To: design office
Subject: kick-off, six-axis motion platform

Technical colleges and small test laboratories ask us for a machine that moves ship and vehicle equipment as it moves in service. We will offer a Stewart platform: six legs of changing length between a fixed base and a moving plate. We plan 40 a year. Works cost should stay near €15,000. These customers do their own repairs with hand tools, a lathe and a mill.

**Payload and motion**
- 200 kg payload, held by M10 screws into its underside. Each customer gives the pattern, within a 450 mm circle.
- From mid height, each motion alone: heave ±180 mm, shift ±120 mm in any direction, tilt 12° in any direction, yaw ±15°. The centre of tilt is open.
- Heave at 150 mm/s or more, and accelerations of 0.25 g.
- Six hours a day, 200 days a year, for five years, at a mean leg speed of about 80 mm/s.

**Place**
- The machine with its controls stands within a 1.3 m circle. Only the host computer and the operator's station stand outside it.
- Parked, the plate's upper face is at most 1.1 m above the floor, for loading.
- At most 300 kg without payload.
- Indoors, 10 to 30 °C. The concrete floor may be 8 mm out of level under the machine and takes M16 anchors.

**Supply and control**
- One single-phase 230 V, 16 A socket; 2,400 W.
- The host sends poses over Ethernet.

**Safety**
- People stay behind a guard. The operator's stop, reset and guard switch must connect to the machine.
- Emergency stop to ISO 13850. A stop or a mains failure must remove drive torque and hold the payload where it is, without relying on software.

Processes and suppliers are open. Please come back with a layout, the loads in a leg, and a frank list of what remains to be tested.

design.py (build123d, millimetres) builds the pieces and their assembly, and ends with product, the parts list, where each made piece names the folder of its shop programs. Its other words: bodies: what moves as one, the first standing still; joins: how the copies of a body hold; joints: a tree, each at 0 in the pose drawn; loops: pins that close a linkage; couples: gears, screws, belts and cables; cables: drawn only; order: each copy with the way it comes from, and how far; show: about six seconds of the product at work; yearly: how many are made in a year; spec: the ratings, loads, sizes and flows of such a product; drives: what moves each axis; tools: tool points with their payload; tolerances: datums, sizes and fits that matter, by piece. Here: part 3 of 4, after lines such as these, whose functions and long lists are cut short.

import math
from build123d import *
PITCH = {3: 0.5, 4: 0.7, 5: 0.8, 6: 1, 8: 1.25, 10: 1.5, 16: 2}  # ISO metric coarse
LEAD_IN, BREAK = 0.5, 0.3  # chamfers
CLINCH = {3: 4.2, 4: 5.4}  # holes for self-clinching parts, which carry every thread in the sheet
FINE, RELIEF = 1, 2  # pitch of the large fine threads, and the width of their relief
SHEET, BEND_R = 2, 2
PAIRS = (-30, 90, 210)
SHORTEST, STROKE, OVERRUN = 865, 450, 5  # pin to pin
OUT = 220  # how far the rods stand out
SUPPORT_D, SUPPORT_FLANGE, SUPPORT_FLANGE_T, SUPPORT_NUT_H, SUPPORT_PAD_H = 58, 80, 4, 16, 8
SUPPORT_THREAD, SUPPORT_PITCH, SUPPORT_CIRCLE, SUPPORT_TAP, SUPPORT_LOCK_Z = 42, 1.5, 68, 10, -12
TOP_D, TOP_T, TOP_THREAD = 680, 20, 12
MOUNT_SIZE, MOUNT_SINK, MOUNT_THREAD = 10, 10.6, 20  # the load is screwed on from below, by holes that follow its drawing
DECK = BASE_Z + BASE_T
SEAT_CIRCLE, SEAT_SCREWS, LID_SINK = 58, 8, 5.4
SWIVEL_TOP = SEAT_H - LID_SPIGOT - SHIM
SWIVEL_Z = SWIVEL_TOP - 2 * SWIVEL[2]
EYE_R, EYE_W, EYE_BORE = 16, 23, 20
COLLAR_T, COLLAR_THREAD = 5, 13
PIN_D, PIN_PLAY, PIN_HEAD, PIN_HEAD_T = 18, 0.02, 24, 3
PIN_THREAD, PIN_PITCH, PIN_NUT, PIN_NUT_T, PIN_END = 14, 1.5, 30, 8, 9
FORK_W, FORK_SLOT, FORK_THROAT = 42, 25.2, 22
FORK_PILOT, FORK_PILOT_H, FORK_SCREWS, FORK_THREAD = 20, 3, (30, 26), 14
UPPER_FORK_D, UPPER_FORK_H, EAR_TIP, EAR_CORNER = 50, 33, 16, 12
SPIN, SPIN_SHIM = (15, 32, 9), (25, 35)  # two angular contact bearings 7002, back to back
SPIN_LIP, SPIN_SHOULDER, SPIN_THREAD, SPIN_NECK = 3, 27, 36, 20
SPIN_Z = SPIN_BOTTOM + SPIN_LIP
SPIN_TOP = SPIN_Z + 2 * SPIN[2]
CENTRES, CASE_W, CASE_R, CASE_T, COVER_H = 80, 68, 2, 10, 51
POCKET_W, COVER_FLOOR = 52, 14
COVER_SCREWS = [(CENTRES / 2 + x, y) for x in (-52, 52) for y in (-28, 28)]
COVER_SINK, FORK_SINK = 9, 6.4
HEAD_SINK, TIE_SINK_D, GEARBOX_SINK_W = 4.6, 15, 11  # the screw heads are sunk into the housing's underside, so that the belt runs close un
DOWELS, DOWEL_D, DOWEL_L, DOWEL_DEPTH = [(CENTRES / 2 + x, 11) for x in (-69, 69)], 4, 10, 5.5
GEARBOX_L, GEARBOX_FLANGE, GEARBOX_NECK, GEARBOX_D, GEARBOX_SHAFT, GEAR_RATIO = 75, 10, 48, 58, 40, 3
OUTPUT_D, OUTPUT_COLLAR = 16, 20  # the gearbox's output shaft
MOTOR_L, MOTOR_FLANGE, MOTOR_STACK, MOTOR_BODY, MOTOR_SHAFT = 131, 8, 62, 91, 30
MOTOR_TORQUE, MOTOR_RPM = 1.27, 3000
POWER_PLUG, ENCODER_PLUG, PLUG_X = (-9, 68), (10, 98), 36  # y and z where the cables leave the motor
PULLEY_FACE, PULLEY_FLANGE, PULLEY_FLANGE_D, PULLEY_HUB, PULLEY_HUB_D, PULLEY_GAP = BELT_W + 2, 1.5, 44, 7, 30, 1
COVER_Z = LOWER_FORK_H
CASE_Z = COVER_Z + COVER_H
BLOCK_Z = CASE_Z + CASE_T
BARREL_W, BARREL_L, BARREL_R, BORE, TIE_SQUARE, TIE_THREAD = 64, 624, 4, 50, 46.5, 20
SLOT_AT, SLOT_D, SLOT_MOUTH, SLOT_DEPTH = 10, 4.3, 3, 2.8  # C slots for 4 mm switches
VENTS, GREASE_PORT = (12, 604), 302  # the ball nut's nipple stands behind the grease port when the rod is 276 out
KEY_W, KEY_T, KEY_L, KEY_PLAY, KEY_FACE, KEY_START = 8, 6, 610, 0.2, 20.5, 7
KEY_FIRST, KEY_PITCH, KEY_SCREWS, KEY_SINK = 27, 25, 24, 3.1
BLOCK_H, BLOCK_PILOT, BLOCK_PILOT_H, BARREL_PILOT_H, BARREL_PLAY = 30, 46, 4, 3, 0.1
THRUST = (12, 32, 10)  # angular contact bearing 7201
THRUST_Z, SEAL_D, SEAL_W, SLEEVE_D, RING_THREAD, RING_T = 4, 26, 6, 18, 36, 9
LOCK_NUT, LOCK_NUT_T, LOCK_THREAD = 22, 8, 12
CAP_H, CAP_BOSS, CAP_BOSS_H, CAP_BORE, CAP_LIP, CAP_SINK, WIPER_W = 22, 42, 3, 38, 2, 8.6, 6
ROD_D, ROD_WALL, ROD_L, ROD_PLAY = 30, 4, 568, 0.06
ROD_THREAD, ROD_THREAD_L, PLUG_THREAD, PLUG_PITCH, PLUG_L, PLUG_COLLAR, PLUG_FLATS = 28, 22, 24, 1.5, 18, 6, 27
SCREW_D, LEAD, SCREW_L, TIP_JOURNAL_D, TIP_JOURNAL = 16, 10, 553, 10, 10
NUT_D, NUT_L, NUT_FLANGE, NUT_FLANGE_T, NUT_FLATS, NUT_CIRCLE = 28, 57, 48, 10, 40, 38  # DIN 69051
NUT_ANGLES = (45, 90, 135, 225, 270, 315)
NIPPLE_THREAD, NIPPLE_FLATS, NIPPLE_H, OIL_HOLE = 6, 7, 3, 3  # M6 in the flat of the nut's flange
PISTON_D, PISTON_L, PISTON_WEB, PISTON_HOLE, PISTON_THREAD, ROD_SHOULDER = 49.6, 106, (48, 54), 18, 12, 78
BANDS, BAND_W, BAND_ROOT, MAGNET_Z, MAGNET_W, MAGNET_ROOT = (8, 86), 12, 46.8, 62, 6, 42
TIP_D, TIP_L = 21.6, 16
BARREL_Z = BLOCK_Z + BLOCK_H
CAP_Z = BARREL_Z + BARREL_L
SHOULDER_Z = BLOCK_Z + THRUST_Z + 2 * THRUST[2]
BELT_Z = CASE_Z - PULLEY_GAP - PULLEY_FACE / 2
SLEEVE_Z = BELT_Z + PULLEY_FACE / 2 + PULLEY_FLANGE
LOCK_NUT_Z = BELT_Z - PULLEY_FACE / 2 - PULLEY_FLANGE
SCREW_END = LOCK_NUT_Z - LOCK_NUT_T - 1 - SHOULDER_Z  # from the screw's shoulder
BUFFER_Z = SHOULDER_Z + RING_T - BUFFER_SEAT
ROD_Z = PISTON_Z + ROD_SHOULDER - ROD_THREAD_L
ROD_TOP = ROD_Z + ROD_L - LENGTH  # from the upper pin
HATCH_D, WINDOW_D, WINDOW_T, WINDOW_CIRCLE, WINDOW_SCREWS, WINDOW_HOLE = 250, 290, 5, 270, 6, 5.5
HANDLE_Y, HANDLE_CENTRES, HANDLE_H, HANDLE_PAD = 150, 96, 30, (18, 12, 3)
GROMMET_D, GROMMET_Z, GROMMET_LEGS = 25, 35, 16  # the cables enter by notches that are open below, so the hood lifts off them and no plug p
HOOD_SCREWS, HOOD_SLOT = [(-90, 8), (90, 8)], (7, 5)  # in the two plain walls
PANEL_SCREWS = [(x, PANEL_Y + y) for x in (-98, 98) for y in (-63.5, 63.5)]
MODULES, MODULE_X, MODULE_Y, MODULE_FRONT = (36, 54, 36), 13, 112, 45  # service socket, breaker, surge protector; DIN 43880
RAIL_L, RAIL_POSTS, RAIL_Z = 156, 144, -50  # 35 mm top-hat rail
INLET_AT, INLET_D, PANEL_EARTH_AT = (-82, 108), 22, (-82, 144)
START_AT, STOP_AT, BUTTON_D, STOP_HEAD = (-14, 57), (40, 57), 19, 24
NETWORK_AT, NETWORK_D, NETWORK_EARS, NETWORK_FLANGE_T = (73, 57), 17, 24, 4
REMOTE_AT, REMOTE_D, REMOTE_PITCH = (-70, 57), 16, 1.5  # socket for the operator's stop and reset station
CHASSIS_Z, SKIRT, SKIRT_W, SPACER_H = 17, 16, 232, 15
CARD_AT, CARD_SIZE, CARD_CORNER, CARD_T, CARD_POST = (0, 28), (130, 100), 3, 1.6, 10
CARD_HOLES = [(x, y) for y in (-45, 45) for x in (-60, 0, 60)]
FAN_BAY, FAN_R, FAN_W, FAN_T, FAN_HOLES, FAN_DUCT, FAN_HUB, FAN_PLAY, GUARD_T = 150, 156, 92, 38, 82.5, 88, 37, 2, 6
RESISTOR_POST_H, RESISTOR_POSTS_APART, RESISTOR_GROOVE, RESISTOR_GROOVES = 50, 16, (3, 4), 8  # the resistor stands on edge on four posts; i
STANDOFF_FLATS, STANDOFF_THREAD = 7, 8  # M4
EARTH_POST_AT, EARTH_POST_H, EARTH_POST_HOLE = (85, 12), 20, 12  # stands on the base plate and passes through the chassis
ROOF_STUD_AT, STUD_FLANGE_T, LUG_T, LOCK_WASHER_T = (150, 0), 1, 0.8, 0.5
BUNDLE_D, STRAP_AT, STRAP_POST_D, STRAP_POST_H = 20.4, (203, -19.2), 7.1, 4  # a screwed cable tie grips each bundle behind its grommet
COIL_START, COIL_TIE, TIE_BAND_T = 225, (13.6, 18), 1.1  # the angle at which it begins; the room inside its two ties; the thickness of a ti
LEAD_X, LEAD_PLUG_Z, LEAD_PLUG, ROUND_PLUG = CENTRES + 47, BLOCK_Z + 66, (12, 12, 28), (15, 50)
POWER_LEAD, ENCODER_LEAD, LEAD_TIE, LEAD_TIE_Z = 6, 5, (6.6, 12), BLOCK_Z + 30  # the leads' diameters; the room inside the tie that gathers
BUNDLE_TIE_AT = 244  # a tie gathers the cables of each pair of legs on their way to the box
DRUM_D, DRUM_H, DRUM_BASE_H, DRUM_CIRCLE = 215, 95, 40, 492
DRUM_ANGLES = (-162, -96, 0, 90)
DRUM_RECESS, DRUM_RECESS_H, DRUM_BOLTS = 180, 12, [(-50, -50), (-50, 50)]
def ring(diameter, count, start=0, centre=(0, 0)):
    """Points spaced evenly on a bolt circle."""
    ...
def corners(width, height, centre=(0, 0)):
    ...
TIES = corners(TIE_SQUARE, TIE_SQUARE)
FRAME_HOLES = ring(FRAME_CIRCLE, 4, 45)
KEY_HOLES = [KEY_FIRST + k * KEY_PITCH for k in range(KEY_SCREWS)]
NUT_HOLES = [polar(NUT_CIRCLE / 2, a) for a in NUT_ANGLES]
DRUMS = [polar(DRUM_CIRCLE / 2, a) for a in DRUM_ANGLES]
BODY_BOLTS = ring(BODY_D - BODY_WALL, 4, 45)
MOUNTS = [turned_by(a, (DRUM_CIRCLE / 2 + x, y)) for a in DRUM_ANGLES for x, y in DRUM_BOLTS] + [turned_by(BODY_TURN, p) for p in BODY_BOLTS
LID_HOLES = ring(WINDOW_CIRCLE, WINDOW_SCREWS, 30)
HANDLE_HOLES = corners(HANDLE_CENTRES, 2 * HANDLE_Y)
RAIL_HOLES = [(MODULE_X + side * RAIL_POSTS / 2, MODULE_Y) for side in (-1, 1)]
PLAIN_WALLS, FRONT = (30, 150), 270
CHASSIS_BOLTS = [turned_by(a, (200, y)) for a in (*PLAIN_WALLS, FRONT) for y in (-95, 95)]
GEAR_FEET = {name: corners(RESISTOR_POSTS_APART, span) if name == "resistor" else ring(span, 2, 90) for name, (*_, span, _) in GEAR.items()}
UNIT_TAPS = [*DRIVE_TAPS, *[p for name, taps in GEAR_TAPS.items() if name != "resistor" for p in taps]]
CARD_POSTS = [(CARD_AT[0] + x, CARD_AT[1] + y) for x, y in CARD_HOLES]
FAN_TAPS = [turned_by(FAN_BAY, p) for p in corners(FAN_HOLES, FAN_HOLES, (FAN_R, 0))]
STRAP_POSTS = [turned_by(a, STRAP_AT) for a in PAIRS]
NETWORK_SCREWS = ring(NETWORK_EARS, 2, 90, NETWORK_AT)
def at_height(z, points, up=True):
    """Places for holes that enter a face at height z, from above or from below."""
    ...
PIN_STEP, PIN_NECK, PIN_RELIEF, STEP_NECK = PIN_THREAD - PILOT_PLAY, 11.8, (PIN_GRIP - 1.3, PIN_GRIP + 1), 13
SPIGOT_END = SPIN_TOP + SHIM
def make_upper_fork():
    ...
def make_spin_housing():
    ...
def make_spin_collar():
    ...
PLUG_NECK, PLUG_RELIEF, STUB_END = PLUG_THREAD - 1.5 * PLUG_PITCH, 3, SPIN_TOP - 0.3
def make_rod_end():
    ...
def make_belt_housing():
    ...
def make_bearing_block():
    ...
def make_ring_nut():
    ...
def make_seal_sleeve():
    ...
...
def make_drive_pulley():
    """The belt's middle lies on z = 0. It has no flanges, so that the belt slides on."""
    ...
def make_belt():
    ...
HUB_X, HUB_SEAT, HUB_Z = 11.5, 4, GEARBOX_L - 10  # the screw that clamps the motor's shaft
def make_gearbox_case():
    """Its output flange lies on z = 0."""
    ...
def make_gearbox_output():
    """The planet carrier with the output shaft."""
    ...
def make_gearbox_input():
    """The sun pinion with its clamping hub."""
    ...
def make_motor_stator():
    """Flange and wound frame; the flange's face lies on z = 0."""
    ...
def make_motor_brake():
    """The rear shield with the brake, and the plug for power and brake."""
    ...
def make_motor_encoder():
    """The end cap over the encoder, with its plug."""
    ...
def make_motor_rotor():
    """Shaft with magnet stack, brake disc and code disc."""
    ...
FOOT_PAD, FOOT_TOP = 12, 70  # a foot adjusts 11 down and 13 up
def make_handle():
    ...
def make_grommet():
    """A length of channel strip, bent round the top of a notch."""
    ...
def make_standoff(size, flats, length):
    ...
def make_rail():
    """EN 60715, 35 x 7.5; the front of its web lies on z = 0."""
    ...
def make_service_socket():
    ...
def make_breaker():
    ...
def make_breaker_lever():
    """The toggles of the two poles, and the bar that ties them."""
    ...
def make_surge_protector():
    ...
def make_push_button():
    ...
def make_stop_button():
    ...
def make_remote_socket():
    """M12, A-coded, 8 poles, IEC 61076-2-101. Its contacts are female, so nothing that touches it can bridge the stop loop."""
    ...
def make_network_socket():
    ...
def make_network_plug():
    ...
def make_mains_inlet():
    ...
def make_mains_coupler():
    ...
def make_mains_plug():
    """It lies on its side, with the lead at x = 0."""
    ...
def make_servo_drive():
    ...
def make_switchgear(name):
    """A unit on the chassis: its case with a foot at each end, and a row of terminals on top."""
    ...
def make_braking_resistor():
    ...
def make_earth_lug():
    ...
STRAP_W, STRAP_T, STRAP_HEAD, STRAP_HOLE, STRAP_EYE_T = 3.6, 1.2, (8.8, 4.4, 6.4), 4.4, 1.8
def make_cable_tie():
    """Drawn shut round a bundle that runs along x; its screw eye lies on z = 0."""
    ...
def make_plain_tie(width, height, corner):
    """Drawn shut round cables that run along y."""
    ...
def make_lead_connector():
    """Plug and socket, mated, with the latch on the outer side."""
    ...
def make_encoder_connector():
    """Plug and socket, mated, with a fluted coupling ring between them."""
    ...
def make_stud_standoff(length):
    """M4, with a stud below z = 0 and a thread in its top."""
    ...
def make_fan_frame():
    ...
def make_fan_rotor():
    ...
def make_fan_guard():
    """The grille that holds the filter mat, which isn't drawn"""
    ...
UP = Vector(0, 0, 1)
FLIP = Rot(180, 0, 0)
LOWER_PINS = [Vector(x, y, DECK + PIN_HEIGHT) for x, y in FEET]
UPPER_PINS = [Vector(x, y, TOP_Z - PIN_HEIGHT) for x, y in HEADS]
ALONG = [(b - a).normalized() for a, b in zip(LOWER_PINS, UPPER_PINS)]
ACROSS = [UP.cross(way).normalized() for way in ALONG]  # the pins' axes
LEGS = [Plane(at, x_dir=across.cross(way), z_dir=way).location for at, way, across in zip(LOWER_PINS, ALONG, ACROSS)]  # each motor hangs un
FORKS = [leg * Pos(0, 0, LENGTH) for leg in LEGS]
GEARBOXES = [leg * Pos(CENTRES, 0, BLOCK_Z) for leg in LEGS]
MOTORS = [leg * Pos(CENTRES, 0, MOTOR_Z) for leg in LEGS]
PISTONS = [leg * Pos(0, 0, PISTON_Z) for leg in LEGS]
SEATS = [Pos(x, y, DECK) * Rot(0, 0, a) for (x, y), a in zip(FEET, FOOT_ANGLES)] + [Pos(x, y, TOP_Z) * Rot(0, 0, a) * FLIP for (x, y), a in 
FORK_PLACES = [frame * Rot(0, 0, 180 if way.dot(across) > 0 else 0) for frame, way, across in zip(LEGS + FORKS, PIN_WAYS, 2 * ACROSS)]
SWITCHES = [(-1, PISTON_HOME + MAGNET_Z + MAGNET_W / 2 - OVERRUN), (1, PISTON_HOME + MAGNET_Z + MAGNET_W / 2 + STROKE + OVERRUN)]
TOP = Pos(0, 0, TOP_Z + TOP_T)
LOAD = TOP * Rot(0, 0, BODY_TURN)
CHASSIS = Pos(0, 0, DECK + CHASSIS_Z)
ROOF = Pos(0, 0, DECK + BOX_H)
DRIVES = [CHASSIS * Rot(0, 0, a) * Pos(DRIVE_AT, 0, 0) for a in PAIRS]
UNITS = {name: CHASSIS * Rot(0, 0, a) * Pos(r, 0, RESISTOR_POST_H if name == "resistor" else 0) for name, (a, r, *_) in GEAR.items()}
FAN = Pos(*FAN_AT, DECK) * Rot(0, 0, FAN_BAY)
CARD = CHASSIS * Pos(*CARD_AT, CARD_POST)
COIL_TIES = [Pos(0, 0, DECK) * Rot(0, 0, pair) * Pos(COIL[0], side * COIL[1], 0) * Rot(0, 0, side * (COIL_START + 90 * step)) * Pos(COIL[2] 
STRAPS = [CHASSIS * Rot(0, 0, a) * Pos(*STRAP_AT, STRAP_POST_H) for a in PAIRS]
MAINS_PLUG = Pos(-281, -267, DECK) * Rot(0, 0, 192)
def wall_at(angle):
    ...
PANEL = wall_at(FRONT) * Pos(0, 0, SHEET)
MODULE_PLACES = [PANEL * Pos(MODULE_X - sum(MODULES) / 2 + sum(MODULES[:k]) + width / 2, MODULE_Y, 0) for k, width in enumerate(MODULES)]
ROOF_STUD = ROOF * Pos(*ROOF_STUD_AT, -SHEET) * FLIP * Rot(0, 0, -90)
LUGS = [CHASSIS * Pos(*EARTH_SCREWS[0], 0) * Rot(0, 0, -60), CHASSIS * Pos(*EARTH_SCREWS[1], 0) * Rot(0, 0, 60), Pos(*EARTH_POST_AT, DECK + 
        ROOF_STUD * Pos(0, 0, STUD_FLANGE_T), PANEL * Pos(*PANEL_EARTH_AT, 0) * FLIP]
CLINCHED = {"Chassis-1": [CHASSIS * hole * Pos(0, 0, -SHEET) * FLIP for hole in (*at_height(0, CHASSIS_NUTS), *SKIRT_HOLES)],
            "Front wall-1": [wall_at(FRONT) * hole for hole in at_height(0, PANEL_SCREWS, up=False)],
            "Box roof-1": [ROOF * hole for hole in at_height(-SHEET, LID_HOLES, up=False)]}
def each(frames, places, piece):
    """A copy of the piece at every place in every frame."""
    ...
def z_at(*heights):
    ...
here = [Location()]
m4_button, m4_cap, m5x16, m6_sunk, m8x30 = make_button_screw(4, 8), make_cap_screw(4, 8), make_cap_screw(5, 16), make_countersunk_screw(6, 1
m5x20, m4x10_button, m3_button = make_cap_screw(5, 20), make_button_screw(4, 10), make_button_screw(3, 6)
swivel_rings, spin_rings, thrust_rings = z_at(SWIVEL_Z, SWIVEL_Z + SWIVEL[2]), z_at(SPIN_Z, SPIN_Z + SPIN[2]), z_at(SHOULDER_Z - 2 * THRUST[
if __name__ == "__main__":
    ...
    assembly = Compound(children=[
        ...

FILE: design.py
        *each(LEGS, at_height(COVER_Z + COVER_FLOOR - FORK_SINK, corners(*FORK_SCREWS)), make_cap_screw(6, 20)),  # Fork screw, thread lock
        *each(LEGS, at_height(COVER_Z + COVER_SINK, COVER_SCREWS, up=False), make_cap_screw(5, 50)),  # Cover screw, thread lock
        *each(LEGS, at_height(CASE_Z - DOWEL_L / 2, DOWELS), make_dowel()),  # Cover dowel
        *each(LEGS, z_at(CASE_Z), make_belt_housing()),  # Belt housing
        *each(LEGS, at_height(CASE_Z + HEAD_SINK, TIES, up=False), make_button_screw(8, 50)),  # Tie screw
        *each(LEGS, z_at(BLOCK_Z), make_bearing_block()),  # Bearing block
        *each(LEGS, thrust_rings, make_outer_ring(*THRUST)),  # Screw bearing outer ring
        *each(LEGS, thrust_rings, make_inner_ring(*THRUST)),  # Screw bearing inner ring
        *each(LEGS, z_at(SHOULDER_Z), make_ring_nut()),  # Ring nut
        *each(LEGS, z_at(BUFFER_Z), make_lower_buffer()),  # Lower buffer
        *each(LEGS, z_at(BLOCK_Z - BLOCK_PILOT_H + LEAD_IN), make_lip_seal(SLEEVE_D, SEAL_D, SEAL_W)),  # Shaft seal
        *each(LEGS, z_at(SLEEVE_Z), make_seal_sleeve()),  # Seal sleeve
        *each(LEGS, [Pos(0, 0, LOCK_NUT_Z) * FLIP], make_round_nut(THRUST[0], LOCK_NUT, LOCK_NUT_T)),  # Bearing lock nut, thread lock
        *each(LEGS, z_at(SHOULDER_Z), make_ball_screw()),  # Ball screw
        *each(LEGS, [Pos(THRUST[0] / 2 - SCREW_KEY[2], 0, BELT_Z)], make_parallel_key(*SCREW_KEY[:2])),  # Screw pulley key
        *each(LEGS, z_at(BELT_Z), make_screw_pulley()),  # Screw pulley
        *each(LEGS, [Pos(CENTRES + OUTPUT_D / 2 - GEAR_KEY[2], 0, BELT_Z)], make_parallel_key(*GEAR_KEY[:2])),  # Drive pulley key
        *each(LEGS, [Pos(CENTRES, 0, BELT_Z)], make_drive_pulley()),  # Drive pulley
        *each(LEGS, [Location((CENTRES, OUTPUT_D / 2 + 6, BELT_Z + SET_SCREW_Z), (-90, 0, 0))], make_set_screw(5, 6)),  # Pulley set screw, thread lock
        *each(LEGS, z_at(BELT_Z), make_belt()),  # Timing belt
        *each(GEARBOXES, here, make_gearbox_case()),  # Gearbox case
        *each(GEARBOXES, here, make_gearbox_output()),  # Gearbox output
        *each(GEARBOXES, here, make_gearbox_input()),  # Gearbox input
        *each(GEARBOXES, at_height(HEAD_SINK - CASE_T, FRAME_HOLES, up=False), make_washer(5.3, 10, 1)),  # Gearbox washer
        *each(GEARBOXES, at_height(HEAD_SINK - CASE_T - 1, FRAME_HOLES, up=False), make_button_screw(5, 16)),  # Gearbox screw
        *each(GEARBOXES, [Location((HUB_X, HUB_SEAT, HUB_Z), (-90, 0, 0))], make_cap_screw(4, 12)),  # Hub screw
        *each(MOTORS, here, make_motor_stator()),  # Motor stator
        *each(MOTORS, here, make_motor_rotor()),  # Motor rotor
        *each(MOTORS, here, make_motor_brake()),  # Motor brake
        *each(MOTORS, here, make_motor_encoder()),  # Motor encoder
        *each(MOTORS, at_height(MOTOR_FLANGE, FRAME_HOLES), m5x20),  # Motor screw
        *each(LEGS, [Pos(LEAD_X, POWER_PLUG[0], LEAD_PLUG_Z)], make_lead_connector()),  # Lead connector
        *each(LEGS, [Pos(LEAD_X, ENCODER_PLUG[0], LEAD_PLUG_Z)], make_encoder_connector()),  # Encoder connector
        *each(LEGS, [Location((LEAD_X, 0, LEAD_TIE_Z), (90, 0, 0))], make_plain_tie(*LEAD_TIE, 3)),  # Lead tie
        *each(COIL_TIES, z_at(TIE_BAND_T + COIL_TIE[1] / 2), make_plain_tie(*COIL_TIE, 1.5)),  # Coil tie
        *each([Rot(0, 0, a) for a in PAIRS], [Location((BUNDLE_TIE_AT, 0, DECK + GROMMET_Z), (0, 0, 90))], make_plain_tie(BUNDLE_D, BUNDLE_D, 10)),  # Bundle tie
        *each(LEGS, z_at(BARREL_Z), make_barrel()),  # Barrel
        *each(LEGS, [Pos(KEY_FACE, 0, BARREL_Z + KEY_START)], make_guide_key()),  # Guide key
        *each(LEGS, [Location((BARREL_W / 2 - KEY_SINK, 0, BARREL_Z + z), (0, 90, 0)) for z in KEY_HOLES], make_cap_screw(3, 8)),  # Key screw, thread lock
        *each(LEGS, [Location((0.5 - BARREL_W / 2, 0, BARREL_Z + z), (0, -90, 0)) for z in VENTS], make_vent_plug()),  # Vent plug
        *each(LEGS, [Location((-BARREL_W / 2, 0, BARREL_Z + GREASE_PORT), (0, -90, 0))], make_button_screw(6, 6)),  # Grease plug
        *each(LEGS, [Location((SLOT_AT, side * (BARREL_W / 2 - SLOT_DEPTH), z), (0, 0, 90 * side)) for side, z in SWITCHES], make_limit_switch()),  # Limit switch
        *each(LEGS, [Location((SLOT_AT, side * (BARREL_W / 2 + 0.19), z + SWITCH_SCREW), (-90 * side, 0, 0)) for side, z in SWITCHES], make_set_screw(2, 5)),  # Switch screw
        *each(LEGS, z_at(CAP_Z), make_front_cap()),  # Front cap
        *each(LEGS, z_at(CAP_Z - BARREL_PILOT_H), make_rod_bush()),  # Rod bush
        *each(LEGS, z_at(CAP_Z + CAP_H - CAP_LIP - WIPER_W), make_lip_seal(ROD_D - ROD_PLAY, CAP_BORE, WIPER_W)),  # Rod wiper
        *each(LEGS, at_height(CAP_Z + CAP_H - CAP_SINK, TIES), m8x30),  # Cap screw
        *each(LEGS, z_at(SHOULDER_Z + SCREW_L), make_tip_stop()),  # Tip stop
        *each(LEGS, z_at(SHOULDER_Z + SCREW_L + TIP_L), m5x16),  # Tip screw, thread lock
        *each(PISTONS, here, make_ball_nut()),  # Ball nut
        *each(PISTONS, [NIPPLE], make_grease_nipple()),  # Grease nipple
        *each(PISTONS, at_height(-NUT_FLANGE_T, NUT_HOLES, up=False), m5x20),  # Ball nut screw, thread lock
        *each(PISTONS, here, make_piston()),  # Piston
        *each(PISTONS, z_at(*[z + 0.1 for z in BANDS]), make_split_band(BAND_ROOT, BORE - BARREL_PLAY, BAND_W - 0.2)),  # Guide band
        *each(PISTONS, z_at(MAGNET_Z + 0.1), make_split_band(MAGNET_ROOT, PISTON_D - 1, MAGNET_W - 0.2)),  # Piston magnet

        *each(PISTONS, z_at(PISTON_L), make_upper_buffer()),  # Upper buffer
        *each(LEGS, z_at(ROD_Z), make_rod()),  # Rod
        *each(FORKS, here, make_rod_end()),  # Rod end
        *each(FORKS, spin_rings, make_outer_ring(*SPIN)),  # Spin bearing outer ring
        *each(FORKS, spin_rings, make_inner_ring(*SPIN)),  # Spin bearing inner ring
        *each(FORKS, z_at(SPIN_TOP), make_shim(*SPIN_SHIM)),  # Spin shim
        *each(FORKS, z_at(SPIN_TOP), make_spin_collar()),  # Spin collar
        *each(FORKS, z_at(SPIN_TOP + COLLAR_T - 0.03), m6_sunk),  # Spin screw, thread lock
        *each(FORKS, here, make_spin_housing()),  # Spin housing
        *each(FORK_PLACES[6:], here, make_upper_fork()),  # Upper fork
        CHASSIS * make_chassis(),  # Chassis-1
        *each(here, at_height(DECK, CHASSIS_BOLTS), make_washer(6.4, 12, SPACER_H)),  # Chassis spacer
        *each([CHASSIS], at_height(0, CHASSIS_BOLTS), make_cap_screw(6, 30)),  # Chassis screw
        *each(DRIVES, here, make_servo_drive()),  # Servo drive
        UNITS["supply"] * make_switchgear("supply"),  # Power supply-1
        UNITS["terminals"] * make_switchgear("terminals"),  # Terminal block-1
        UNITS["resistor"] * make_braking_resistor(),  # Braking resistor-1
        *each([UNITS["resistor"]], at_height(-RESISTOR_POST_H, GEAR_FEET["resistor"]), make_stud_standoff(RESISTOR_POST_H)),  # Resistor post, thread lock
        *each([UNITS["resistor"]], at_height(SHEET, GEAR_FEET["resistor"]), m4_cap),  # Resistor screw, thread lock
        UNITS["contactor"] * make_switchgear("contactor"),  # Contactor-1
        UNITS["filter"] * make_switchgear("filter"),  # Mains filter-1
        UNITS["relay"] * make_switchgear("relay"),  # Safety relay-1
        UNITS["earth"] * make_switchgear("earth"),  # Earth bar-1
        FAN * make_fan_frame(),  # Fan frame-1
        FAN * make_fan_rotor(),  # Fan rotor-1
        FAN * Pos(0, 0, FAN_T) * make_fan_guard(),  # Fan guard-1
        *each(here, at_height(DECK + FAN_T + GUARD_T, FAN_TAPS), make_cap_screw(4, 55)),  # Fan screw
        *each([nut for nuts in CLINCHED.values() for nut in nuts], here, make_clinch_nut()),  # Clinch nut
        *each([CHASSIS], at_height(SHEET, UNIT_TAPS), m4_cap),  # Unit screw, thread lock
        *each([CHASSIS], at_height(-SHEET, STRAP_POSTS), make_washer(4, STRAP_POST_D, SHEET + STRAP_POST_H)),  # Tie standoff
        *each(STRAPS, here, make_cable_tie()),  # Cable tie
        *each(STRAPS, z_at(STRAP_EYE_T), m4_cap),  # Cable tie screw, thread lock
        Pos(*EARTH_POST_AT, DECK) * make_stud_standoff(EARTH_POST_H),  # Earth post-1
        ROOF_STUD * make_weld_stud(),  # Earth stud-1
        PANEL * Pos(*PANEL_EARTH_AT, SHEET) * m4x10_button,  # Panel earth screw-1
        *each(LUGS, here, make_earth_lug()),  # Earth lug
        *each(LUGS, z_at(LUG_T), make_washer(4.3, 8, LOCK_WASHER_T)),  # Earth lock washer
        *each(LUGS[:3], z_at(LUG_T + LOCK_WASHER_T), m4_cap),  # Earth screw
        *each(LUGS[3:], z_at(LUG_T + LOCK_WASHER_T), make_hex_nut(4, 7, 3.2)),  # Earth nut
        *each([CHASSIS], at_height(-SHEET, CARD_POSTS), make_washer(3, CLINCH[3], SHEET + CARD_POST)),  # Card standoff
        CARD * make_control_card(),  # Control card-1
        *each([CARD], at_height(CARD_T, CARD_HOLES), m3_button),  # Card screw
        wall_at(FRONT) * make_front_wall(),  # Front wall-1
        *each([wall_at(a) for a in PLAIN_WALLS], here, make_plain_wall()),  # Plain wall
        *each([wall_at(a) for a in PAIRS], here, make_louvred_wall()),  # Louvred wall
        *each([wall_at(a) for a in PAIRS], [Pos(0, GROMMET_Z, 0)], make_grommet()),  # Grommet
        *each([wall_at(a) for a in PLAIN_WALLS], at_height(SHEET, HOOD_SCREWS), m4_button),  # Hood screw
        ROOF * Pos(0, 0, -SHEET) * make_box_roof(),  # Box roof-1
        ROOF * make_box_lid(),  # Box lid-1
        *each([ROOF], at_height(WINDOW_T, LID_HOLES), m4x10_button),  # Lid screw
        *each([ROOF], [Pos(0, -HANDLE_Y, 0), Pos(0, HANDLE_Y, 0)], make_handle()),  # Handle
        *each([ROOF], at_height(-SHEET, HANDLE_HOLES, up=False), m4_button),  # Handle screw
        PANEL * make_front_panel(),  # Front panel-1
        *each([PANEL], at_height(SHEET, PANEL_SCREWS), m4_button),  # Panel screw
        *each([PANEL], at_height(RAIL_Z, RAIL_HOLES), make_standoff(4, STANDOFF_FLATS, -RAIL_Z)),  # Rail standoff
        *each([PANEL], at_height(SHEET, RAIL_HOLES) + at_height(RAIL_Z - 1, RAIL_HOLES, up=False), m4_button),  # Rail screw
        PANEL * Pos(MODULE_X, MODULE_Y, RAIL_Z) * make_rail(),  # Mounting rail-1
        MODULE_PLACES[0] * make_service_socket(),  # Service socket-1
        MODULE_PLACES[1] * make_breaker(),  # Breaker-1
        MODULE_PLACES[1] * make_breaker_lever(),  # Breaker lever-1
        MODULE_PLACES[2] * make_surge_protector(),  # Surge protector-1
        PANEL * Pos(*INLET_AT, SHEET) * make_mains_inlet(),  # Mains inlet-1
        PANEL * Pos(*INLET_AT, 0) * FLIP * make_hex_nut(INLET_D, 26, 2.5),  # Inlet nut-1
        PANEL * Pos(*INLET_AT, SHEET) * make_mains_coupler(),  # Mains coupler-1
        MAINS_PLUG * make_mains_plug(),  # Mains plug-1
        PANEL * Pos(*START_AT, SHEET) * make_push_button(),  # Start button-1
        PANEL * Pos(*STOP_AT, SHEET) * make_stop_button(),  # Stop button-1
        PANEL * Pos(*REMOTE_AT, SHEET) * make_remote_socket(),  # Remote stop socket-1
        PANEL * Pos(*REMOTE_AT, 0) * FLIP * make_hex_nut(REMOTE_D, 19, 3),  # Remote socket nut-1
        PANEL * Pos(*NETWORK_AT, SHEET) * make_network_socket(),  # Network socket-1
        PANEL * Pos(*NETWORK_AT, SHEET) * make_network_plug(),  # Network plug-1
        *each([PANEL], at_height(0, NETWORK_SCREWS, up=False), m3_button),  # Network screw
        *each([PANEL], at_height(0, [START_AT, STOP_AT], up=False), make_hex_nut(BUTTON_D, 22, 2.5)),  # Panel nut
        *each([TOP], [Pos(*at, 0) * Rot(0, 0, a) for at, a in zip(DRUMS, DRUM_ANGLES)], make_drum_base()),  # Drum base
        *each([TOP], at_height(DRUM_BASE_H, DRUMS), make_load_drum()),  # Load drum
        LOAD * make_load_body(),  # Load body-1
        *each([TOP], at_height(MOUNT_SINK - TOP_T, MOUNTS, up=False), make_cap_screw(MOUNT_SIZE, 25)),  # Load screw, thread lock
    ])


# ================================================================ Pieces
def made(name, material, finish, **more):
    return {name: {"folder": name.lower().replace(" ", "_"), "material": material, "finish": finish, **more}}


def bought(what, material, finish, grams, **more):
    return {"bought": what, "material": material, "finish": finish, "grams": grams, **more}


def thread(male, size, pitch, start, end):
    """A thread between two points, or between two heights on the z axis."""
    return {"male": male, "d": size, "pitch": pitch, "from": [0, 0, start] if isinstance(start, (int, float)) else list(start), "to": [0, 0, end] if isinstance(end, (int, float)) else list(end)}


def holes(size, points, start, end):
    return [thread(False, size, PITCH[size], (x, y, start), (x, y, end)) for x, y in points]


STEEL, ALUMINIUM, BLACK, BRIGHT, POWDER = "steel C45", "aluminium 6061-T6", "blackened steel", "nickel", "#1d1e21 paint"
ANODISED = "#232427 anodised"
MOTOR = "AC servo motor 60 mm frame, 220 V 400 W, 1.27 N m, 3000 rpm, 2.8 A, with 24 V holding brake 1.3 N m and 23-bit absolute encoder"
GEARBOX = "planetary gearbox 60 mm frame, ratio 3:1, 18 N m, output shaft 16, radial load 430 N at mid-shaft and 1000 rpm"
BALL_SCREW = "ball screw and nut 16 x 10, thread 553 long, 10.8 kN, ends machined"
THRUST_BEARING = "angular contact ball bearing 7201 B, 12 x 32 x 10, 7.6 kN"
SWIVEL_BEARING = "sealed angular contact ball bearing 7004 B, 20 x 42 x 12, 13 kN"
SPIN_BEARING = "sealed angular contact ball bearing 7002 AC, 15 x 32 x 9, 6 kN"
BREAKER = "residual-current circuit breaker C16 2-pole, 230 V 16 A 30 mA, main switch, with rail clip"
FAN_UNIT = "axial fan 92 x 92 x 38, 24 V 0.3 A, 150 m3/h"
JACK = "flanged levelling jack 58, bore 18, 24 to 35 high, 40 kN"
DRUM = "test load: steel drum 215 x 135, 36 kg"
pieces = {
    **made("Base plate", "mild steel S235", "#2b2c30 paint"),
    **made("Top plate", ALUMINIUM, "anodised aluminium"),
    **made("Seat", STEEL, BLACK),
    **made("Seat lid", STEEL, BLACK),
    **made("Post", STEEL, BRIGHT),
    **made("Post collar", STEEL, BLACK),
    **made("Joint pin", "alloy steel 42CrMo4", "bright steel", threads=[thread(True, PIN_THREAD, PIN_PITCH, FORK_W + PIN_END, PIN_RELIEF[1])]),
    **made("Lower fork", STEEL, BRIGHT),
    **made("Upper fork", STEEL, BRIGHT, threads=[thread(True, SPIN_THREAD, FINE, SPIGOT_END, -UPPER_FORK_H - RELIEF)]),
    **made("Spin housing", STEEL, BRIGHT, threads=[thread(False, SPIN_THREAD, FINE, -UPPER_FORK_H, SPIN_TOP + RELIEF - 0.5)]),
    **made("Spin collar", STEEL, BLACK),
    **made("Rod end", STEEL, BRIGHT, threads=[thread(True, PLUG_THREAD, PLUG_PITCH, ROD_TOP - PLUG_L, ROD_TOP - PLUG_RELIEF)]),
    **made("Belt housing", ALUMINIUM, ANODISED),
    **made("Belt cover", ALUMINIUM, ANODISED),
    **made("Bearing block", ALUMINIUM, ANODISED, threads=[thread(False, RING_THREAD, FINE, BLOCK_H + BARREL_PILOT_H, THRUST_Z + 2 * THRUST[2] + RELIEF - 0.5)]),
    **made("Ring nut", STEEL, BLACK, threads=[thread(True, RING_THREAD, FINE, 0, RING_T)]),
    **made("Seal sleeve", STEEL, "bright steel"),
    **made("Barrel", "aluminium 6063-T6", "aluminium"),
    **made("Guide key", STEEL, "bright steel"),
    **made("Front cap", ALUMINIUM, ANODISED),
    **made("Rod bush", "phosphor bronze", "bronze"),
    **made("Piston", ALUMINIUM, "aluminium", threads=[thread(False, ROD_THREAD, FINE, ROD_SHOULDER, PISTON_WEB[1] + RELIEF)]),
    **made("Rod", STEEL, "chrome", threads=[thread(True, ROD_THREAD, FINE, 0, ROD_THREAD_L - RELIEF), thread(False, PLUG_THREAD, PLUG_PITCH, ROD_L, ROD_L - PLUG_L)]),
    **made("Tip stop", "phosphor bronze", "bronze"),
    **made("Lower buffer", "TPU", "#b8902c rubber"),
    **made("Upper buffer", "TPU", "#b8902c rubber"),
    **made("Front wall", "steel DC01", POWDER),
    **made("Plain wall", "steel DC01", POWDER),
    **made("Louvred wall", "steel DC01", POWDER),
    **made("Box roof", "steel DC01", POWDER),
    **made("Box lid", "acrylic", "clear"),
    **made("Front panel", "steel DC01", POWDER),
    **made("Chassis", "galvanised steel DX51D", "zinc steel"),
    **made("Control card", "FR4", "green plastic"),
    "Drum base": bought(DRUM, "steel", "#1b1b1d paint", 11400, prop=True, threads=holes(MOUNT_SIZE, DRUM_BOLTS, 0, MOUNT_THREAD)),
    "Load drum": bought(DRUM, "steel", "bright steel", 24600, prop=True),
    "Load body": bought("test load: flanged steel housing 345 x 370, 56 kg", "steel", "grey steel", 56000, prop=True, threads=holes(MOUNT_SIZE, BODY_BOLTS, 0, MOUNT_THREAD)),
    "Load screw, thread lock": {"bought": "ISO4762 M10x25", "finish": BLACK, "prop": True},  # these come and go with the load
    **{name: {"bought": size, "finish": BLACK} for name, size in {
        "Seat screw": "ISO4762 M5x40", "Post screw, thread lock": "ISO10642 M6x16", "Spin screw, thread lock": "ISO10642 M6x16", "Fork screw, thread lock": "ISO4762 M6x20", "Cover screw, thread lock": "ISO4762 M5x50",
        "Tie screw": "ISO7380 M8x50", "Pulley set screw, thread lock": "ISO4026 M5x6", "Grease plug": "ISO7380 M6x6", "Gearbox screw": "ISO7380 M5x16", "Motor screw": "ISO4762 M5x20", "Key screw, thread lock": "ISO4762 M3x8",
        "Jack screw": "ISO4762 M5x12", "Jack lock screw": "ISO4026 M5x8", "Tip screw, thread lock": "ISO4762 M5x16", "Ball nut screw, thread lock": "ISO4762 M5x20", "Chassis screw": "ISO4762 M6x30", "Hood screw": "ISO7380 M4x8",
        "Panel screw": "ISO7380 M4x8", "Rail screw": "ISO7380 M4x8", "Switch screw": "ISO4026 M2x5", "Hub screw": "ISO4762 M4x12"}.items()},
    **{name: {"bought": size} for name, size in {
        "Foot thin nut": "ISO4035 M16", "Foot washer": "ISO7089 M16", "Foot nut": "ISO4032 M16", "Cover dowel": "ISO2338 4x10", "Gearbox washer": "ISO7089 M5", "Fan screw": "ISO4762 M4x55", "Unit screw, thread lock": "ISO4762 M4x8",
        "Earth screw": "ISO4762 M4x8", "Card screw": "ISO7380 M3x6", "Lid screw": "ISO7380 M4x10", "Handle screw": "ISO7380 M4x8", "Earth nut": "ISO4032 M4", "Cable tie screw, thread lock": "ISO4762 M4x8",
        "Resistor screw, thread lock": "ISO4762 M4x8", "Network screw": "ISO7380 M3x6", "Clinch nut": "CLINCH M4", "Card standoff": "STANDOFF M3x12", "Tie standoff": "STANDOFF M4x6"}.items()},
    "Cap screw": {"bought": "ISO4762 M8x30", "finish": "zinc steel"},
    "Panel earth screw": {"bought": "ISO7380 M4x10", "finish": "zinc steel"},
    "Swivel bearing outer ring": bought(SWIVEL_BEARING, "bearing steel", "bright steel", 47),
    "Swivel bearing inner ring": bought(SWIVEL_BEARING, "bearing steel", "bright steel", 21),
    "Spin bearing outer ring": bought(SPIN_BEARING, "bearing steel", "bright steel", 21),
    "Spin bearing inner ring": bought(SPIN_BEARING, "bearing steel", "bright steel", 9),
    "Swivel shim": bought("shim ring 30 x 42 x 0.5, steel, DIN 988", "steel", "bright steel", 2.6),
    "Spin shim": bought("shim ring 25 x 35 x 0.5, steel, DIN 988", "steel", "bright steel", 1.8),
    "Levelling foot": bought("levelling foot M16 x 60, fixed steel base 80, 1000 kg", "steel", "zinc steel", 360, threads=[thread(True, 16, 2, FOOT_PAD - 1, FOOT_TOP)]),
    "Jack nut": bought(JACK, "steel", "zinc steel", 230, threads=[thread(False, SUPPORT_THREAD, SUPPORT_PITCH, -SUPPORT_NUT_H, 0),
                                                                  thread(False, 5, PITCH[5], (SUPPORT_D / 2, 0, SUPPORT_LOCK_Z), (SUPPORT_THREAD / 2, 0, SUPPORT_LOCK_Z))]),
    "Jack pad": bought(JACK, "steel", "zinc steel", 280, threads=[thread(True, SUPPORT_THREAD, SUPPORT_PITCH, SUPPORT_PAD_H + SUPPORT_NUT_H, SUPPORT_PAD_H)]),
    "Pin bush": bought("flanged composite bush 18 x 20 x 12, flange 26", "bronze and PTFE on steel", "bronze", 7),
    "Pin nut, thread lock": bought("slotted round lock nut GB/T 812 M14x1.5", "steel", BLACK, 32, threads=[thread(False, PIN_THREAD, PIN_PITCH, 0, PIN_NUT_T)]),
    "Bearing lock nut, thread lock": bought("slotted round bearing lock nut M12x1", "steel", BLACK, 16, threads=[thread(False, THRUST[0], FINE, 0, LOCK_NUT_T)]),
    "Screw bearing outer ring": bought(THRUST_BEARING, "bearing steel", "bright steel", 26),
    "Screw bearing inner ring": bought(THRUST_BEARING, "bearing steel", "bright steel", 11),
    "Shaft seal": bought("rotary shaft seal 18 x 26 x 6, type A, NBR", "rubber NBR", "black rubber", 3),
    "Rod wiper": bought("rod wiper seal 30 x 38 x 6, polyurethane", "TPU", "#1f3f7a rubber", 3),
    "Ball screw": bought(BALL_SCREW, "bearing steel", "bright steel", 865, threads=[thread(True, THRUST[0], FINE, SCREW_END, SCREW_END + LOCK_THREAD),
                                                                                    thread(False, 5, PITCH[5], SCREW_L + TIP_JOURNAL, SCREW_L + TIP_JOURNAL - 13)]),
    "Ball nut": bought(BALL_SCREW, "bearing steel", "grey steel", 241, threads=[thread(False, 6, PITCH[6], (-NUT_FLATS / 2, 0, -NUT_FLANGE_T / 2), (NIPPLE_THREAD + 1 - NUT_FLATS / 2, 0, -NUT_FLANGE_T / 2))]),
    "Grease nipple": bought("funnel grease nipple M6, DIN 3405 A", "steel", "zinc steel", 2, threads=[thread(True, 6, PITCH[6], 0, -NIPPLE_THREAD)]),
    "Screw pulley key": bought("round-ended parallel key 4 x 4 x 16, DIN 6885", "steel", "bright steel", 1.9),
    "Drive pulley key": bought("round-ended parallel key 5 x 5 x 20, DIN 6885", "steel", "bright steel", 3.7),
    "Screw pulley": bought("timing pulley 5M GT, 26 teeth, 20 mm belt, two flanges, no hub, bore 12, keyway", "steel", BLACK, 210),
    "Drive pulley": bought("timing pulley 5M GT, 26 teeth, 20 mm belt, no flanges, bore 16, keyway", "aluminium 6061", "aluminium", 66, threads=[thread(False, 5, PITCH[5], (0, OUTPUT_D / 2, SET_SCREW_Z), (0, PULLEY_HUB_D / 2, SET_SCREW_Z))]),
    "Timing belt": bought("timing belt 5M GT3, 20 wide, endless, 290 long, 58 teeth", "rubber", "black rubber", 23, flexible=True),
    "Gearbox case": bought(GEARBOX, "steel", "#26272b paint", 620, threads=holes(5, FRAME_HOLES, 0, GEARBOX_FLANGE) + holes(5, FRAME_HOLES, GEARBOX_L, GEARBOX_L - GEARBOX_FLANGE - 4)),
    "Gearbox output": bought(GEARBOX, "steel", "bright steel", 290),
    "Gearbox input": bought(GEARBOX, "steel", "bright steel", 100, threads=[thread(False, 4, PITCH[4], (HUB_X, -0.5, HUB_Z), (HUB_X, -10, HUB_Z))]),
    "Motor stator": bought(MOTOR, "aluminium", "#17181a paint", 750),
    "Motor rotor": bought(MOTOR, "steel", "bright steel", 330),
    "Motor brake": bought(MOTOR, "aluminium", "#17181a paint", 380),
    "Motor encoder": bought(MOTOR, "plastic", "#222327 plastic", 90),
    "Vent plug": bought("sintered bronze vent plug M5 x 6, with nylon patch thread lock", "bronze", "bronze", 0.7, threads=[thread(True, 5, PITCH[5], 0, -6)]),
    "Limit switch": bought("magnetic cylinder limit switch for 4 mm C slot, 24 V 0.1 A", "plastic", "black plastic", 3, threads=[thread(False, 2, 0.4, (SLOT_DEPTH, 0, SWITCH_SCREW), (-1.8, 0, SWITCH_SCREW))]),
    "Guide band": bought("PTFE guide band 12 x 1.55, cut from strip", "PTFE", "#6b5238 plastic", 10, flexible=True),
    "Piston magnet": bought("rubber magnet strip 6 x 3.3 for cylinder pistons", "rubber", "dark grey rubber", 9, flexible=True),
    "Chassis spacer": bought("spacer sleeve M6, 12 x 15", "steel", "zinc steel", 9),
    "Servo drive": bought("two-axis EtherCAT servo drive, 230 V in, 2 x 400 W, 2.8 A rated and 8.4 A peak, with braking chopper, two-channel STO, separately fed brake outputs, limit inputs, RS-485 port and coded plugs", "aluminium", "#b9bcc0 paint", 1500),
    "Power supply": bought("enclosed power supply 230 V to 24 V 108 W, 4.5 A, 129 x 97 x 30", "aluminium", "aluminium", 340),
    "Terminal block": bought("covered distribution terminal block for live, neutral and earth, 6 ways, 4 mm2, 450 V, 32 A", "plastic", "grey plastic", 70),
    "Earth bar": bought("earth bar on its carrier, 10 ways, 4 mm2", "brass", "brass", 60),
    "Safety relay": bought("two-channel safety relay 24 V, category 3, PL d, 4 NO 6 A + 1 NC, with monitored start and feedback loop, screw mounted", "plastic", "#e2c21a plastic", 200),
    "Braking resistor": bought("aluminium-housed braking resistor 50 ohm 400 W in free air, 200 x 80 x 40, with thermal cut-out", "aluminium", "aluminium", 1100),
    "Contactor": bought("contactor 2-pole 230 V 25 A, 24 V coil 3 W, with NC mirror contact", "plastic", "light grey plastic", 330),
    "Mains filter": bought("mains EMC filter 250 V 16 A", "steel", "zinc steel", 260),
    "Fan frame": bought(FAN_UNIT, "PBT-GF30", "black plastic", 110),
    "Fan rotor": bought(FAN_UNIT, "PBT-GF30", "dark grey plastic", 70),
    "Fan guard": bought("fan guard with filter mat, 92 x 92", "plastic", "black plastic", 22),
    "Earth lug": bought("ring terminal M4 for the earth wire, 2.5 mm2", "copper", "brass", 1.2),
    "Earth lock washer": bought("toothed lock washer DIN 6798 A for M4", "spring steel", "zinc steel", 0.1),
    **{name: bought(f"male-female hexagon standoff M4 x {length} + {STANDOFF_THREAD}, {STANDOFF_FLATS} across flats, brass", "brass", "brass", grams,
                    threads=[thread(True, 4, PITCH[4], -1.5 * PITCH[4], -STANDOFF_THREAD), thread(False, 4, PITCH[4], length, length - STANDOFF_THREAD)])
       for name, length, grams in (("Earth post", EARTH_POST_H, 7.2), ("Resistor post, thread lock", RESISTOR_POST_H, 18))},
    "Earth stud": bought("weld stud M4 x 10, ISO 13918 PT, steel 4.8, copper plated", "mild steel S235", "copper", 0.9, threads=[thread(True, 4, PITCH[4], 2, 10)]),
    "Cable tie": bought("screw-mount cable tie for M4, nylon, 3.6 wide, 180 N, drawn shut on a bundle of 20", "PA66", "white plastic", 0.8),
    "Coil tie": bought("cable tie, nylon, 3.6 wide, 180 N, drawn shut on a coil", "PA66", "white plastic", 0.5),
    "Bundle tie": bought("cable tie, nylon, 3.6 wide, 180 N, drawn shut on a bundle of 20", "PA66", "white plastic", 0.5),
    "Lead tie": bought("marker cable tie, nylon, 3.6 wide, drawn shut on two leads", "PA66", "yellow plastic", 0.3),
    "Lead connector": bought("square keyed in-line connector pair on the motor's power and brake lead, 6 poles, 250 V 9 A", "PA66", "#e8e2cf plastic", 6),
    "Encoder connector": bought("round keyed in-line connector pair on the encoder's lead, 7 poles, shielded, 125 V 3 A", "PA66", "black plastic", 12),
    "Grommet": bought("rubber grommet strip for a 2 mm panel, cut to 70", "rubber", "black rubber", 3, flexible=True),
    "Handle": bought("bow handle, 96 mm centres, M4", "zinc", "chrome", 55, threads=holes(4, [(-HANDLE_CENTRES / 2, 0), (HANDLE_CENTRES / 2, 0)], 0, 8)),
    "Rail standoff": bought("hexagon standoff M4 x 50, female", "brass", "brass", 15, threads=[thread(False, 4, PITCH[4], 0, 10), thread(False, 4, PITCH[4], -RAIL_Z, -RAIL_Z - 10)]),
    "Mounting rail": bought("top-hat rail EN 60715, 35 x 7.5, 156 long", "steel", "zinc steel", 55),
    "Service socket": bought("modular socket outlet with earth, 250 V 16 A, with rail clip", "plastic", "white plastic", 80),
    "Breaker": bought(BREAKER, "plastic", "white plastic", 260),
    "Breaker lever": bought(BREAKER, "plastic", "#2f6fc0 plastic", 3),
    "Surge protector": bought("surge protector 2-pole 275 V 20 kA, with rail clip", "plastic", "white plastic", 190),
    "Mains inlet": bought("round mains panel inlet, 3 pins, 250 V 20 A", "zinc", "nickel", 35, threads=[thread(True, INLET_D, FINE, 0, -12), thread(True, INLET_D, FINE, 3, 12)]),
    "Inlet nut": bought("hex lock nut M22x1, 26 across flats, 2.5 high", "brass", "nickel", 4, threads=[thread(False, INLET_D, FINE, 0, 2.5)]),
    "Mains coupler": bought("round mains cable coupler with cord clamp, 3 pins, 250 V 20 A", "zinc", "nickel", 60, threads=[thread(False, INLET_D, FINE, 3, 12)]),
    "Mains plug": bought("moulded mains plug with earth, 250 V 16 A", "plastic", "black plastic", 45),
    "Start button": bought("latching push button 19 mm, 1 NO, 24 V 5 A", "stainless steel", "stainless steel", 22, threads=[thread(True, BUTTON_D, FINE, 0, -12)]),
    "Stop button": bought("emergency stop button 19 mm, mushroom head, latching, twist to release, 2 NC, 5 A", "stainless steel", "#7a1a18 paint", 22, threads=[thread(True, BUTTON_D, FINE, 0, -12)]),
    "Remote stop socket": bought("M12 A-coded female panel socket, 8 poles, 30 V 2 A, front mounted, M16x1.5", "zinc", "#2a2b2e paint", 15, threads=[thread(True, REMOTE_D, REMOTE_PITCH, 0, -8)]),
    "Remote socket nut": bought("hex lock nut M16x1.5, 19 across flats, 3 high", "brass", "nickel", 2.8, threads=[thread(False, REMOTE_D, REMOTE_PITCH, 0, 3)]),
    "Network socket": bought("RJ45 panel feed-through socket, flange with two M3", "zinc", "nickel", 20, threads=holes(3, ring(NETWORK_EARS, 2, 90), 0, NETWORK_FLANGE_T)),
    "Network plug": bought("RJ45 plug with boot and latch clip", "plastic", "#2f7fd0 plastic", 3),
    "Panel nut": bought("hex lock nut M19x1, 22 across flats, 2.5 high", "brass", "nickel", 3, threads=[thread(False, BUTTON_D, FINE, 0, 2.5)]),
}

# ================================================================ Bodies, joints and joins
# Copies in one seat or one leg, where there are several
SEVERAL = {"Seat screw": SEAT_SCREWS, "Swivel bearing outer ring": 2, "Swivel bearing inner ring": 2, "Pin bush": 2, "Fork screw, thread lock": 4, "Cover screw, thread lock": len(COVER_SCREWS), "Cover dowel": 2, "Tie screw": 4,
           "Screw bearing outer ring": 2, "Screw bearing inner ring": 2, "Gearbox washer": 4, "Gearbox screw": 4, "Motor screw": 4, "Key screw, thread lock": KEY_SCREWS, "Vent plug": 2,
           "Limit switch": 2, "Switch screw": 2, "Cap screw": 4, "Ball nut screw, thread lock": len(NUT_ANGLES), "Guide band": 2, "Spin bearing outer ring": 2, "Spin bearing inner ring": 2}


def of(k, *names):
    """The copies of these pieces in leg or seat k. Seats 0 to 5 are on the base, 6 to 11 under the top plate."""
    return [f"{name}-{k * SEVERAL.get(name, 1) + n + 1}" for name in names for n in range(SEVERAL.get(name, 1))]


def first(count, name):
    return [f"{name}-{n + 1}" for n in range(count)]


def xyz(vector):
    return [round(v, 5) for v in vector]


def point(frame, x, y, z):
    return (frame * Pos(x, y, z)).position


def way_in(frame, x, y, z):
    return (point(frame, x, y, z) - frame.position).normalized()


POST_PIECES = ("Post", "Post collar", "Post screw, thread lock", "Swivel bearing inner ring", "Pin bush")
SEAT_PIECES = ("Seat", "Seat lid", "Seat screw", "Swivel bearing outer ring", "Swivel shim")
BARREL_PIECES = ("Joint pin", "Pin nut, thread lock", "Lower fork", "Belt cover", "Fork screw, thread lock", "Cover screw, thread lock", "Cover dowel", "Belt housing", "Tie screw", "Bearing block", "Screw bearing outer ring", "Ring nut", "Lower buffer",
                 "Shaft seal", "Timing belt", "Gearbox case", "Gearbox washer", "Gearbox screw", "Motor stator", "Motor brake", "Motor encoder", "Motor screw", "Barrel", "Guide key", "Key screw, thread lock", "Vent plug",
                 "Grease plug", "Limit switch", "Switch screw", "Front cap", "Rod bush", "Rod wiper", "Cap screw", "Lead connector", "Encoder connector", "Lead tie")
SCREW_PIECES = ("Ball screw", "Screw bearing inner ring", "Seal sleeve", "Bearing lock nut, thread lock", "Screw pulley key", "Screw pulley", "Tip stop", "Tip screw, thread lock")
ROD_PIECES = ("Ball nut", "Grease nipple", "Ball nut screw, thread lock", "Piston", "Guide band", "Piston magnet", "Upper buffer", "Rod", "Rod end", "Spin bearing inner ring", "Spin collar", "Spin screw, thread lock")
LOAD_SCREWS = first(len(MOUNTS), "Load screw, thread lock")
LOAD_COPIES = [*first(4, "Drum base"), *first(4, "Load drum"), "Load body-1", *LOAD_SCREWS]
CLINCH_SHEETS = [sheet for sheet, nuts in CLINCHED.items() for _ in nuts]
WALLS = ["Louvred wall-1", "Plain wall-1", "Louvred wall-2", "Plain wall-2", "Louvred wall-3", "Front wall-1"]

EFFICIENCY = 0.97 * 0.97 * 0.9  # gearbox, belt, ball screw
RATED = round(MOTOR_TORQUE * GEAR_RATIO * EFFICIENCY * 2 * math.pi / (LEAD / 1000), -2)
PEAK = 4500  # the cylinder's limit, set as the drives' torque limit; the motor could give three times RATED
SPEED = MOTOR_RPM // GEAR_RATIO * LEAD // 60

# The controller keeps the top within 150 of shift, 200 of heave, 15 degrees of tilt and 20 of yaw, and within a share of each where they combine; not all sets of six strokes are allowed.
# There 200 kg asks 1,000 N of a leg at rest and 2,000 N at 0.3 g sideways; a brake holds 2,450 N, and 3,000 with the friction of screw and gears.
# An upper joint binds if its leg lines up with its swivel, so the controller refuses any pose that brings the two within 3.5 degrees. Tilting the top about a point below it leans
# the legs away from the swivels: at mid height and below, the full 15 degrees then keep 4 in hand in every direction, and a circling tilt runs all round.
# Legs that run against each other would bring the top to a pose that no brake holds, long before a limit switch. So a stroke monitor opens the stop loop when two neighbours' strokes differ by 100,
# or one lies 60 from the mean of its two neighbours; the work above needs 94 and 55. A leg then bears 1,010 N at most, and 1,290 N once it has run on for 0.1 s.
# On feet and jacks the loaded platform sways 0.15 at 0.3 g and rings at 22 Hz. At full shift it would tip at 0.5 g, which a hard stop can reach, so it is anchored for use.
bodies = {"base": ["Base plate-1"], "platform": ["Top plate-1", *LOAD_COPIES, *[c for k in range(6, 12) for c in of(k, *SEAT_PIECES)]]}
joints, loops, couples, drives, joins = [], [], [], [], []


def hinge(name, on, moves, at, axis):
    return {"name": name, "type": "hinge", "on": on, "moves": moves, "at": xyz(at), "axis": xyz(axis)}

for k in range(6):
    n, motor_axis = k + 1, MOTORS[k].position
    bodies |= {f"lower post {n}": of(k, *POST_PIECES), f"barrel {n}": of(k, *BARREL_PIECES), f"rod {n}": of(k, *ROD_PIECES),
               f"fork {n}": of(k, "Upper fork", "Spin housing", "Spin bearing outer ring", "Spin shim") + of(k + 6, "Joint pin", "Pin nut, thread lock"), f"upper post {n}": of(k + 6, *POST_PIECES),
               f"screw {n}": of(k, *SCREW_PIECES), f"gear output {n}": of(k, "Gearbox output", "Drive pulley key", "Drive pulley", "Pulley set screw, thread lock"), f"rotor {n}": of(k, "Motor rotor", "Gearbox input", "Hub screw")}
    # Swivels, pins and rod spin only follow the strokes, so they have no range here. A lower pin can lean 50 degrees and an upper one 75, and the loose coils give a lower swivel the 30 each way that it needs
    joints += [hinge(f"lower swivel {n}", "base", f"lower post {n}", LOWER_PINS[k], UP),
               hinge(f"lower pin {n}", f"lower post {n}", f"barrel {n}", LOWER_PINS[k], ACROSS[k]),
               {"name": f"leg {n}", "type": "slide", "on": f"barrel {n}", "moves": f"rod {n}", "at": xyz(PISTONS[k].position), "axis": xyz(ALONG[k]), "range": [-OUT, STROKE - OUT]},
               hinge(f"rod spin {n}", f"rod {n}", f"fork {n}", point(FORKS[k], 0, 0, SPIN_Z + SPIN[2]), ALONG[k]),
               hinge(f"upper pin {n}", f"fork {n}", f"upper post {n}", UPPER_PINS[k], ACROSS[k]),
               hinge(f"screw {n}", f"barrel {n}", f"screw {n}", point(LEGS[k], 0, 0, SHOULDER_Z - THRUST[2]), ALONG[k]),
               hinge(f"gear output {n}", f"barrel {n}", f"gear output {n}", GEARBOXES[k].position, ALONG[k]),
               hinge(f"rotor {n}", f"barrel {n}", f"rotor {n}", motor_axis, ALONG[k])]
    if k:  # the upper swivels of the other five legs close the loops, each with its two bearings
        loops += [{"between": [f"upper post {n}", "platform"], "at": xyz(point(SEATS[k + 6], 0, 0, z)), "axis": xyz(UP)} for z in (SWIVEL_Z + 1, SWIVEL_TOP - 1)]
    else:
        joints.append(hinge("upper swivel 1", "upper post 1", "platform", UPPER_PINS[k], UP))
    couples += [{"follows": f"screw {n}", "drive": f"leg {n}", "ratio": -360 / LEAD, "between": of(k, "Ball screw", "Ball nut"), "unit": True},
                {"follows": f"gear output {n}", "drive": f"screw {n}", "between": of(k, "Drive pulley", "Screw pulley"), "belt": f"Timing belt-{n}"},
                {"follows": f"rotor {n}", "drive": f"gear output {n}", "ratio": GEAR_RATIO, "between": of(k, "Gearbox input", "Gearbox output"), "unit": True}]
    drives.append({"joint": f"leg {n}", "by": of(k, "Motor stator", "Motor rotor"), "rated": RATED, "peak": PEAK, "speed": SPEED, "brake": True})
    joins += [[copy, f"{onto}-{n}", how] for name, onto, how in (
        ("Cover dowel", "Belt cover", "press"), ("Shaft seal", "Bearing block", "press"), ("Rod bush", "Front cap", "press"), ("Rod wiper", "Front cap", "press"), ("Lower buffer", "Ring nut", "glue"),
        ("Upper buffer", "Piston", "glue"), ("Spin bearing inner ring", "Rod end", "press"),
        ("Guide band", "Piston", "snap"), ("Piston magnet", "Piston", "glue"), ("Motor rotor", "Gearbox input", "clamp")) for copy in of(k, name)]
for k in range(12):
    joins += [[copy, f"{onto}-{k + 1}", "press"] for name, onto in (("Swivel bearing inner ring", "Post"), ("Pin bush", "Post")) for copy in of(k, name)]
joins += [[wall, other, "weld"] for k, wall in enumerate(WALLS) for other in (WALLS[k - 1], "Box roof-1")]  # TIG corner welds, dressed before coating
joins += [[f"Grommet-{n}", f"Louvred wall-{n}", "snap"] for n in (1, 2, 3)]
joins += [[module, "Mounting rail-1", "clamp"] for module in ("Service socket-1", "Breaker-1", "Surge protector-1")]
joins += [[f"Clinch nut-{n + 1}", sheet, "press"] for n, sheet in enumerate(CLINCH_SHEETS)]
joins += [[copy, "Chassis-1", "press"] for copy in (*first(len(CARD_HOLES), "Card standoff"), *first(3, "Tie standoff"))]
joins += [["Earth stud-1", "Box roof-1", "weld"]]
joins += [["Network plug-1", "Network socket-1", "clamp"]]  # it is held by its latch, which isn't drawn
joins += [[copy, "Base plate-1", "rests"] for copy in ("Mains plug-1", *first(len(COIL_TIES), "Coil tie"))]
# Rod, rod end, upper fork and ring nut are screwed home with medium thread lock.
# The bearings' outer rings slide into H7 bores and are clamped endwise.


def fit(diameter, z, size, centre=(0, 0)):
    """A round face about an upright axis, and its limits about the size as drawn."""
    return {"at": [round(centre[0], 3), round(centre[1] + diameter / 2, 3), z], "size": size}


def pin_fit(diameter, y, z, size):
    """The same for a bore along y."""
    return {"at": [diameter / 2, y, z], "size": size}


# Every bearing seat, press fit, running fit and pilot; a shaft is drawn at the middle of its limits
EAR_MIDDLE = (FORK_W + FORK_SLOT) / 4
FORK_FITS = [pin_fit(PIN_D, EAR_MIDDLE, 0, "H7"), pin_fit(PIN_THREAD, -EAR_MIDDLE, 0, "H7"),
             *[{"at": [EYE_R - 2, side * FORK_SLOT / 2, 0], "place": 0.03} for side in (-1, 1)]]
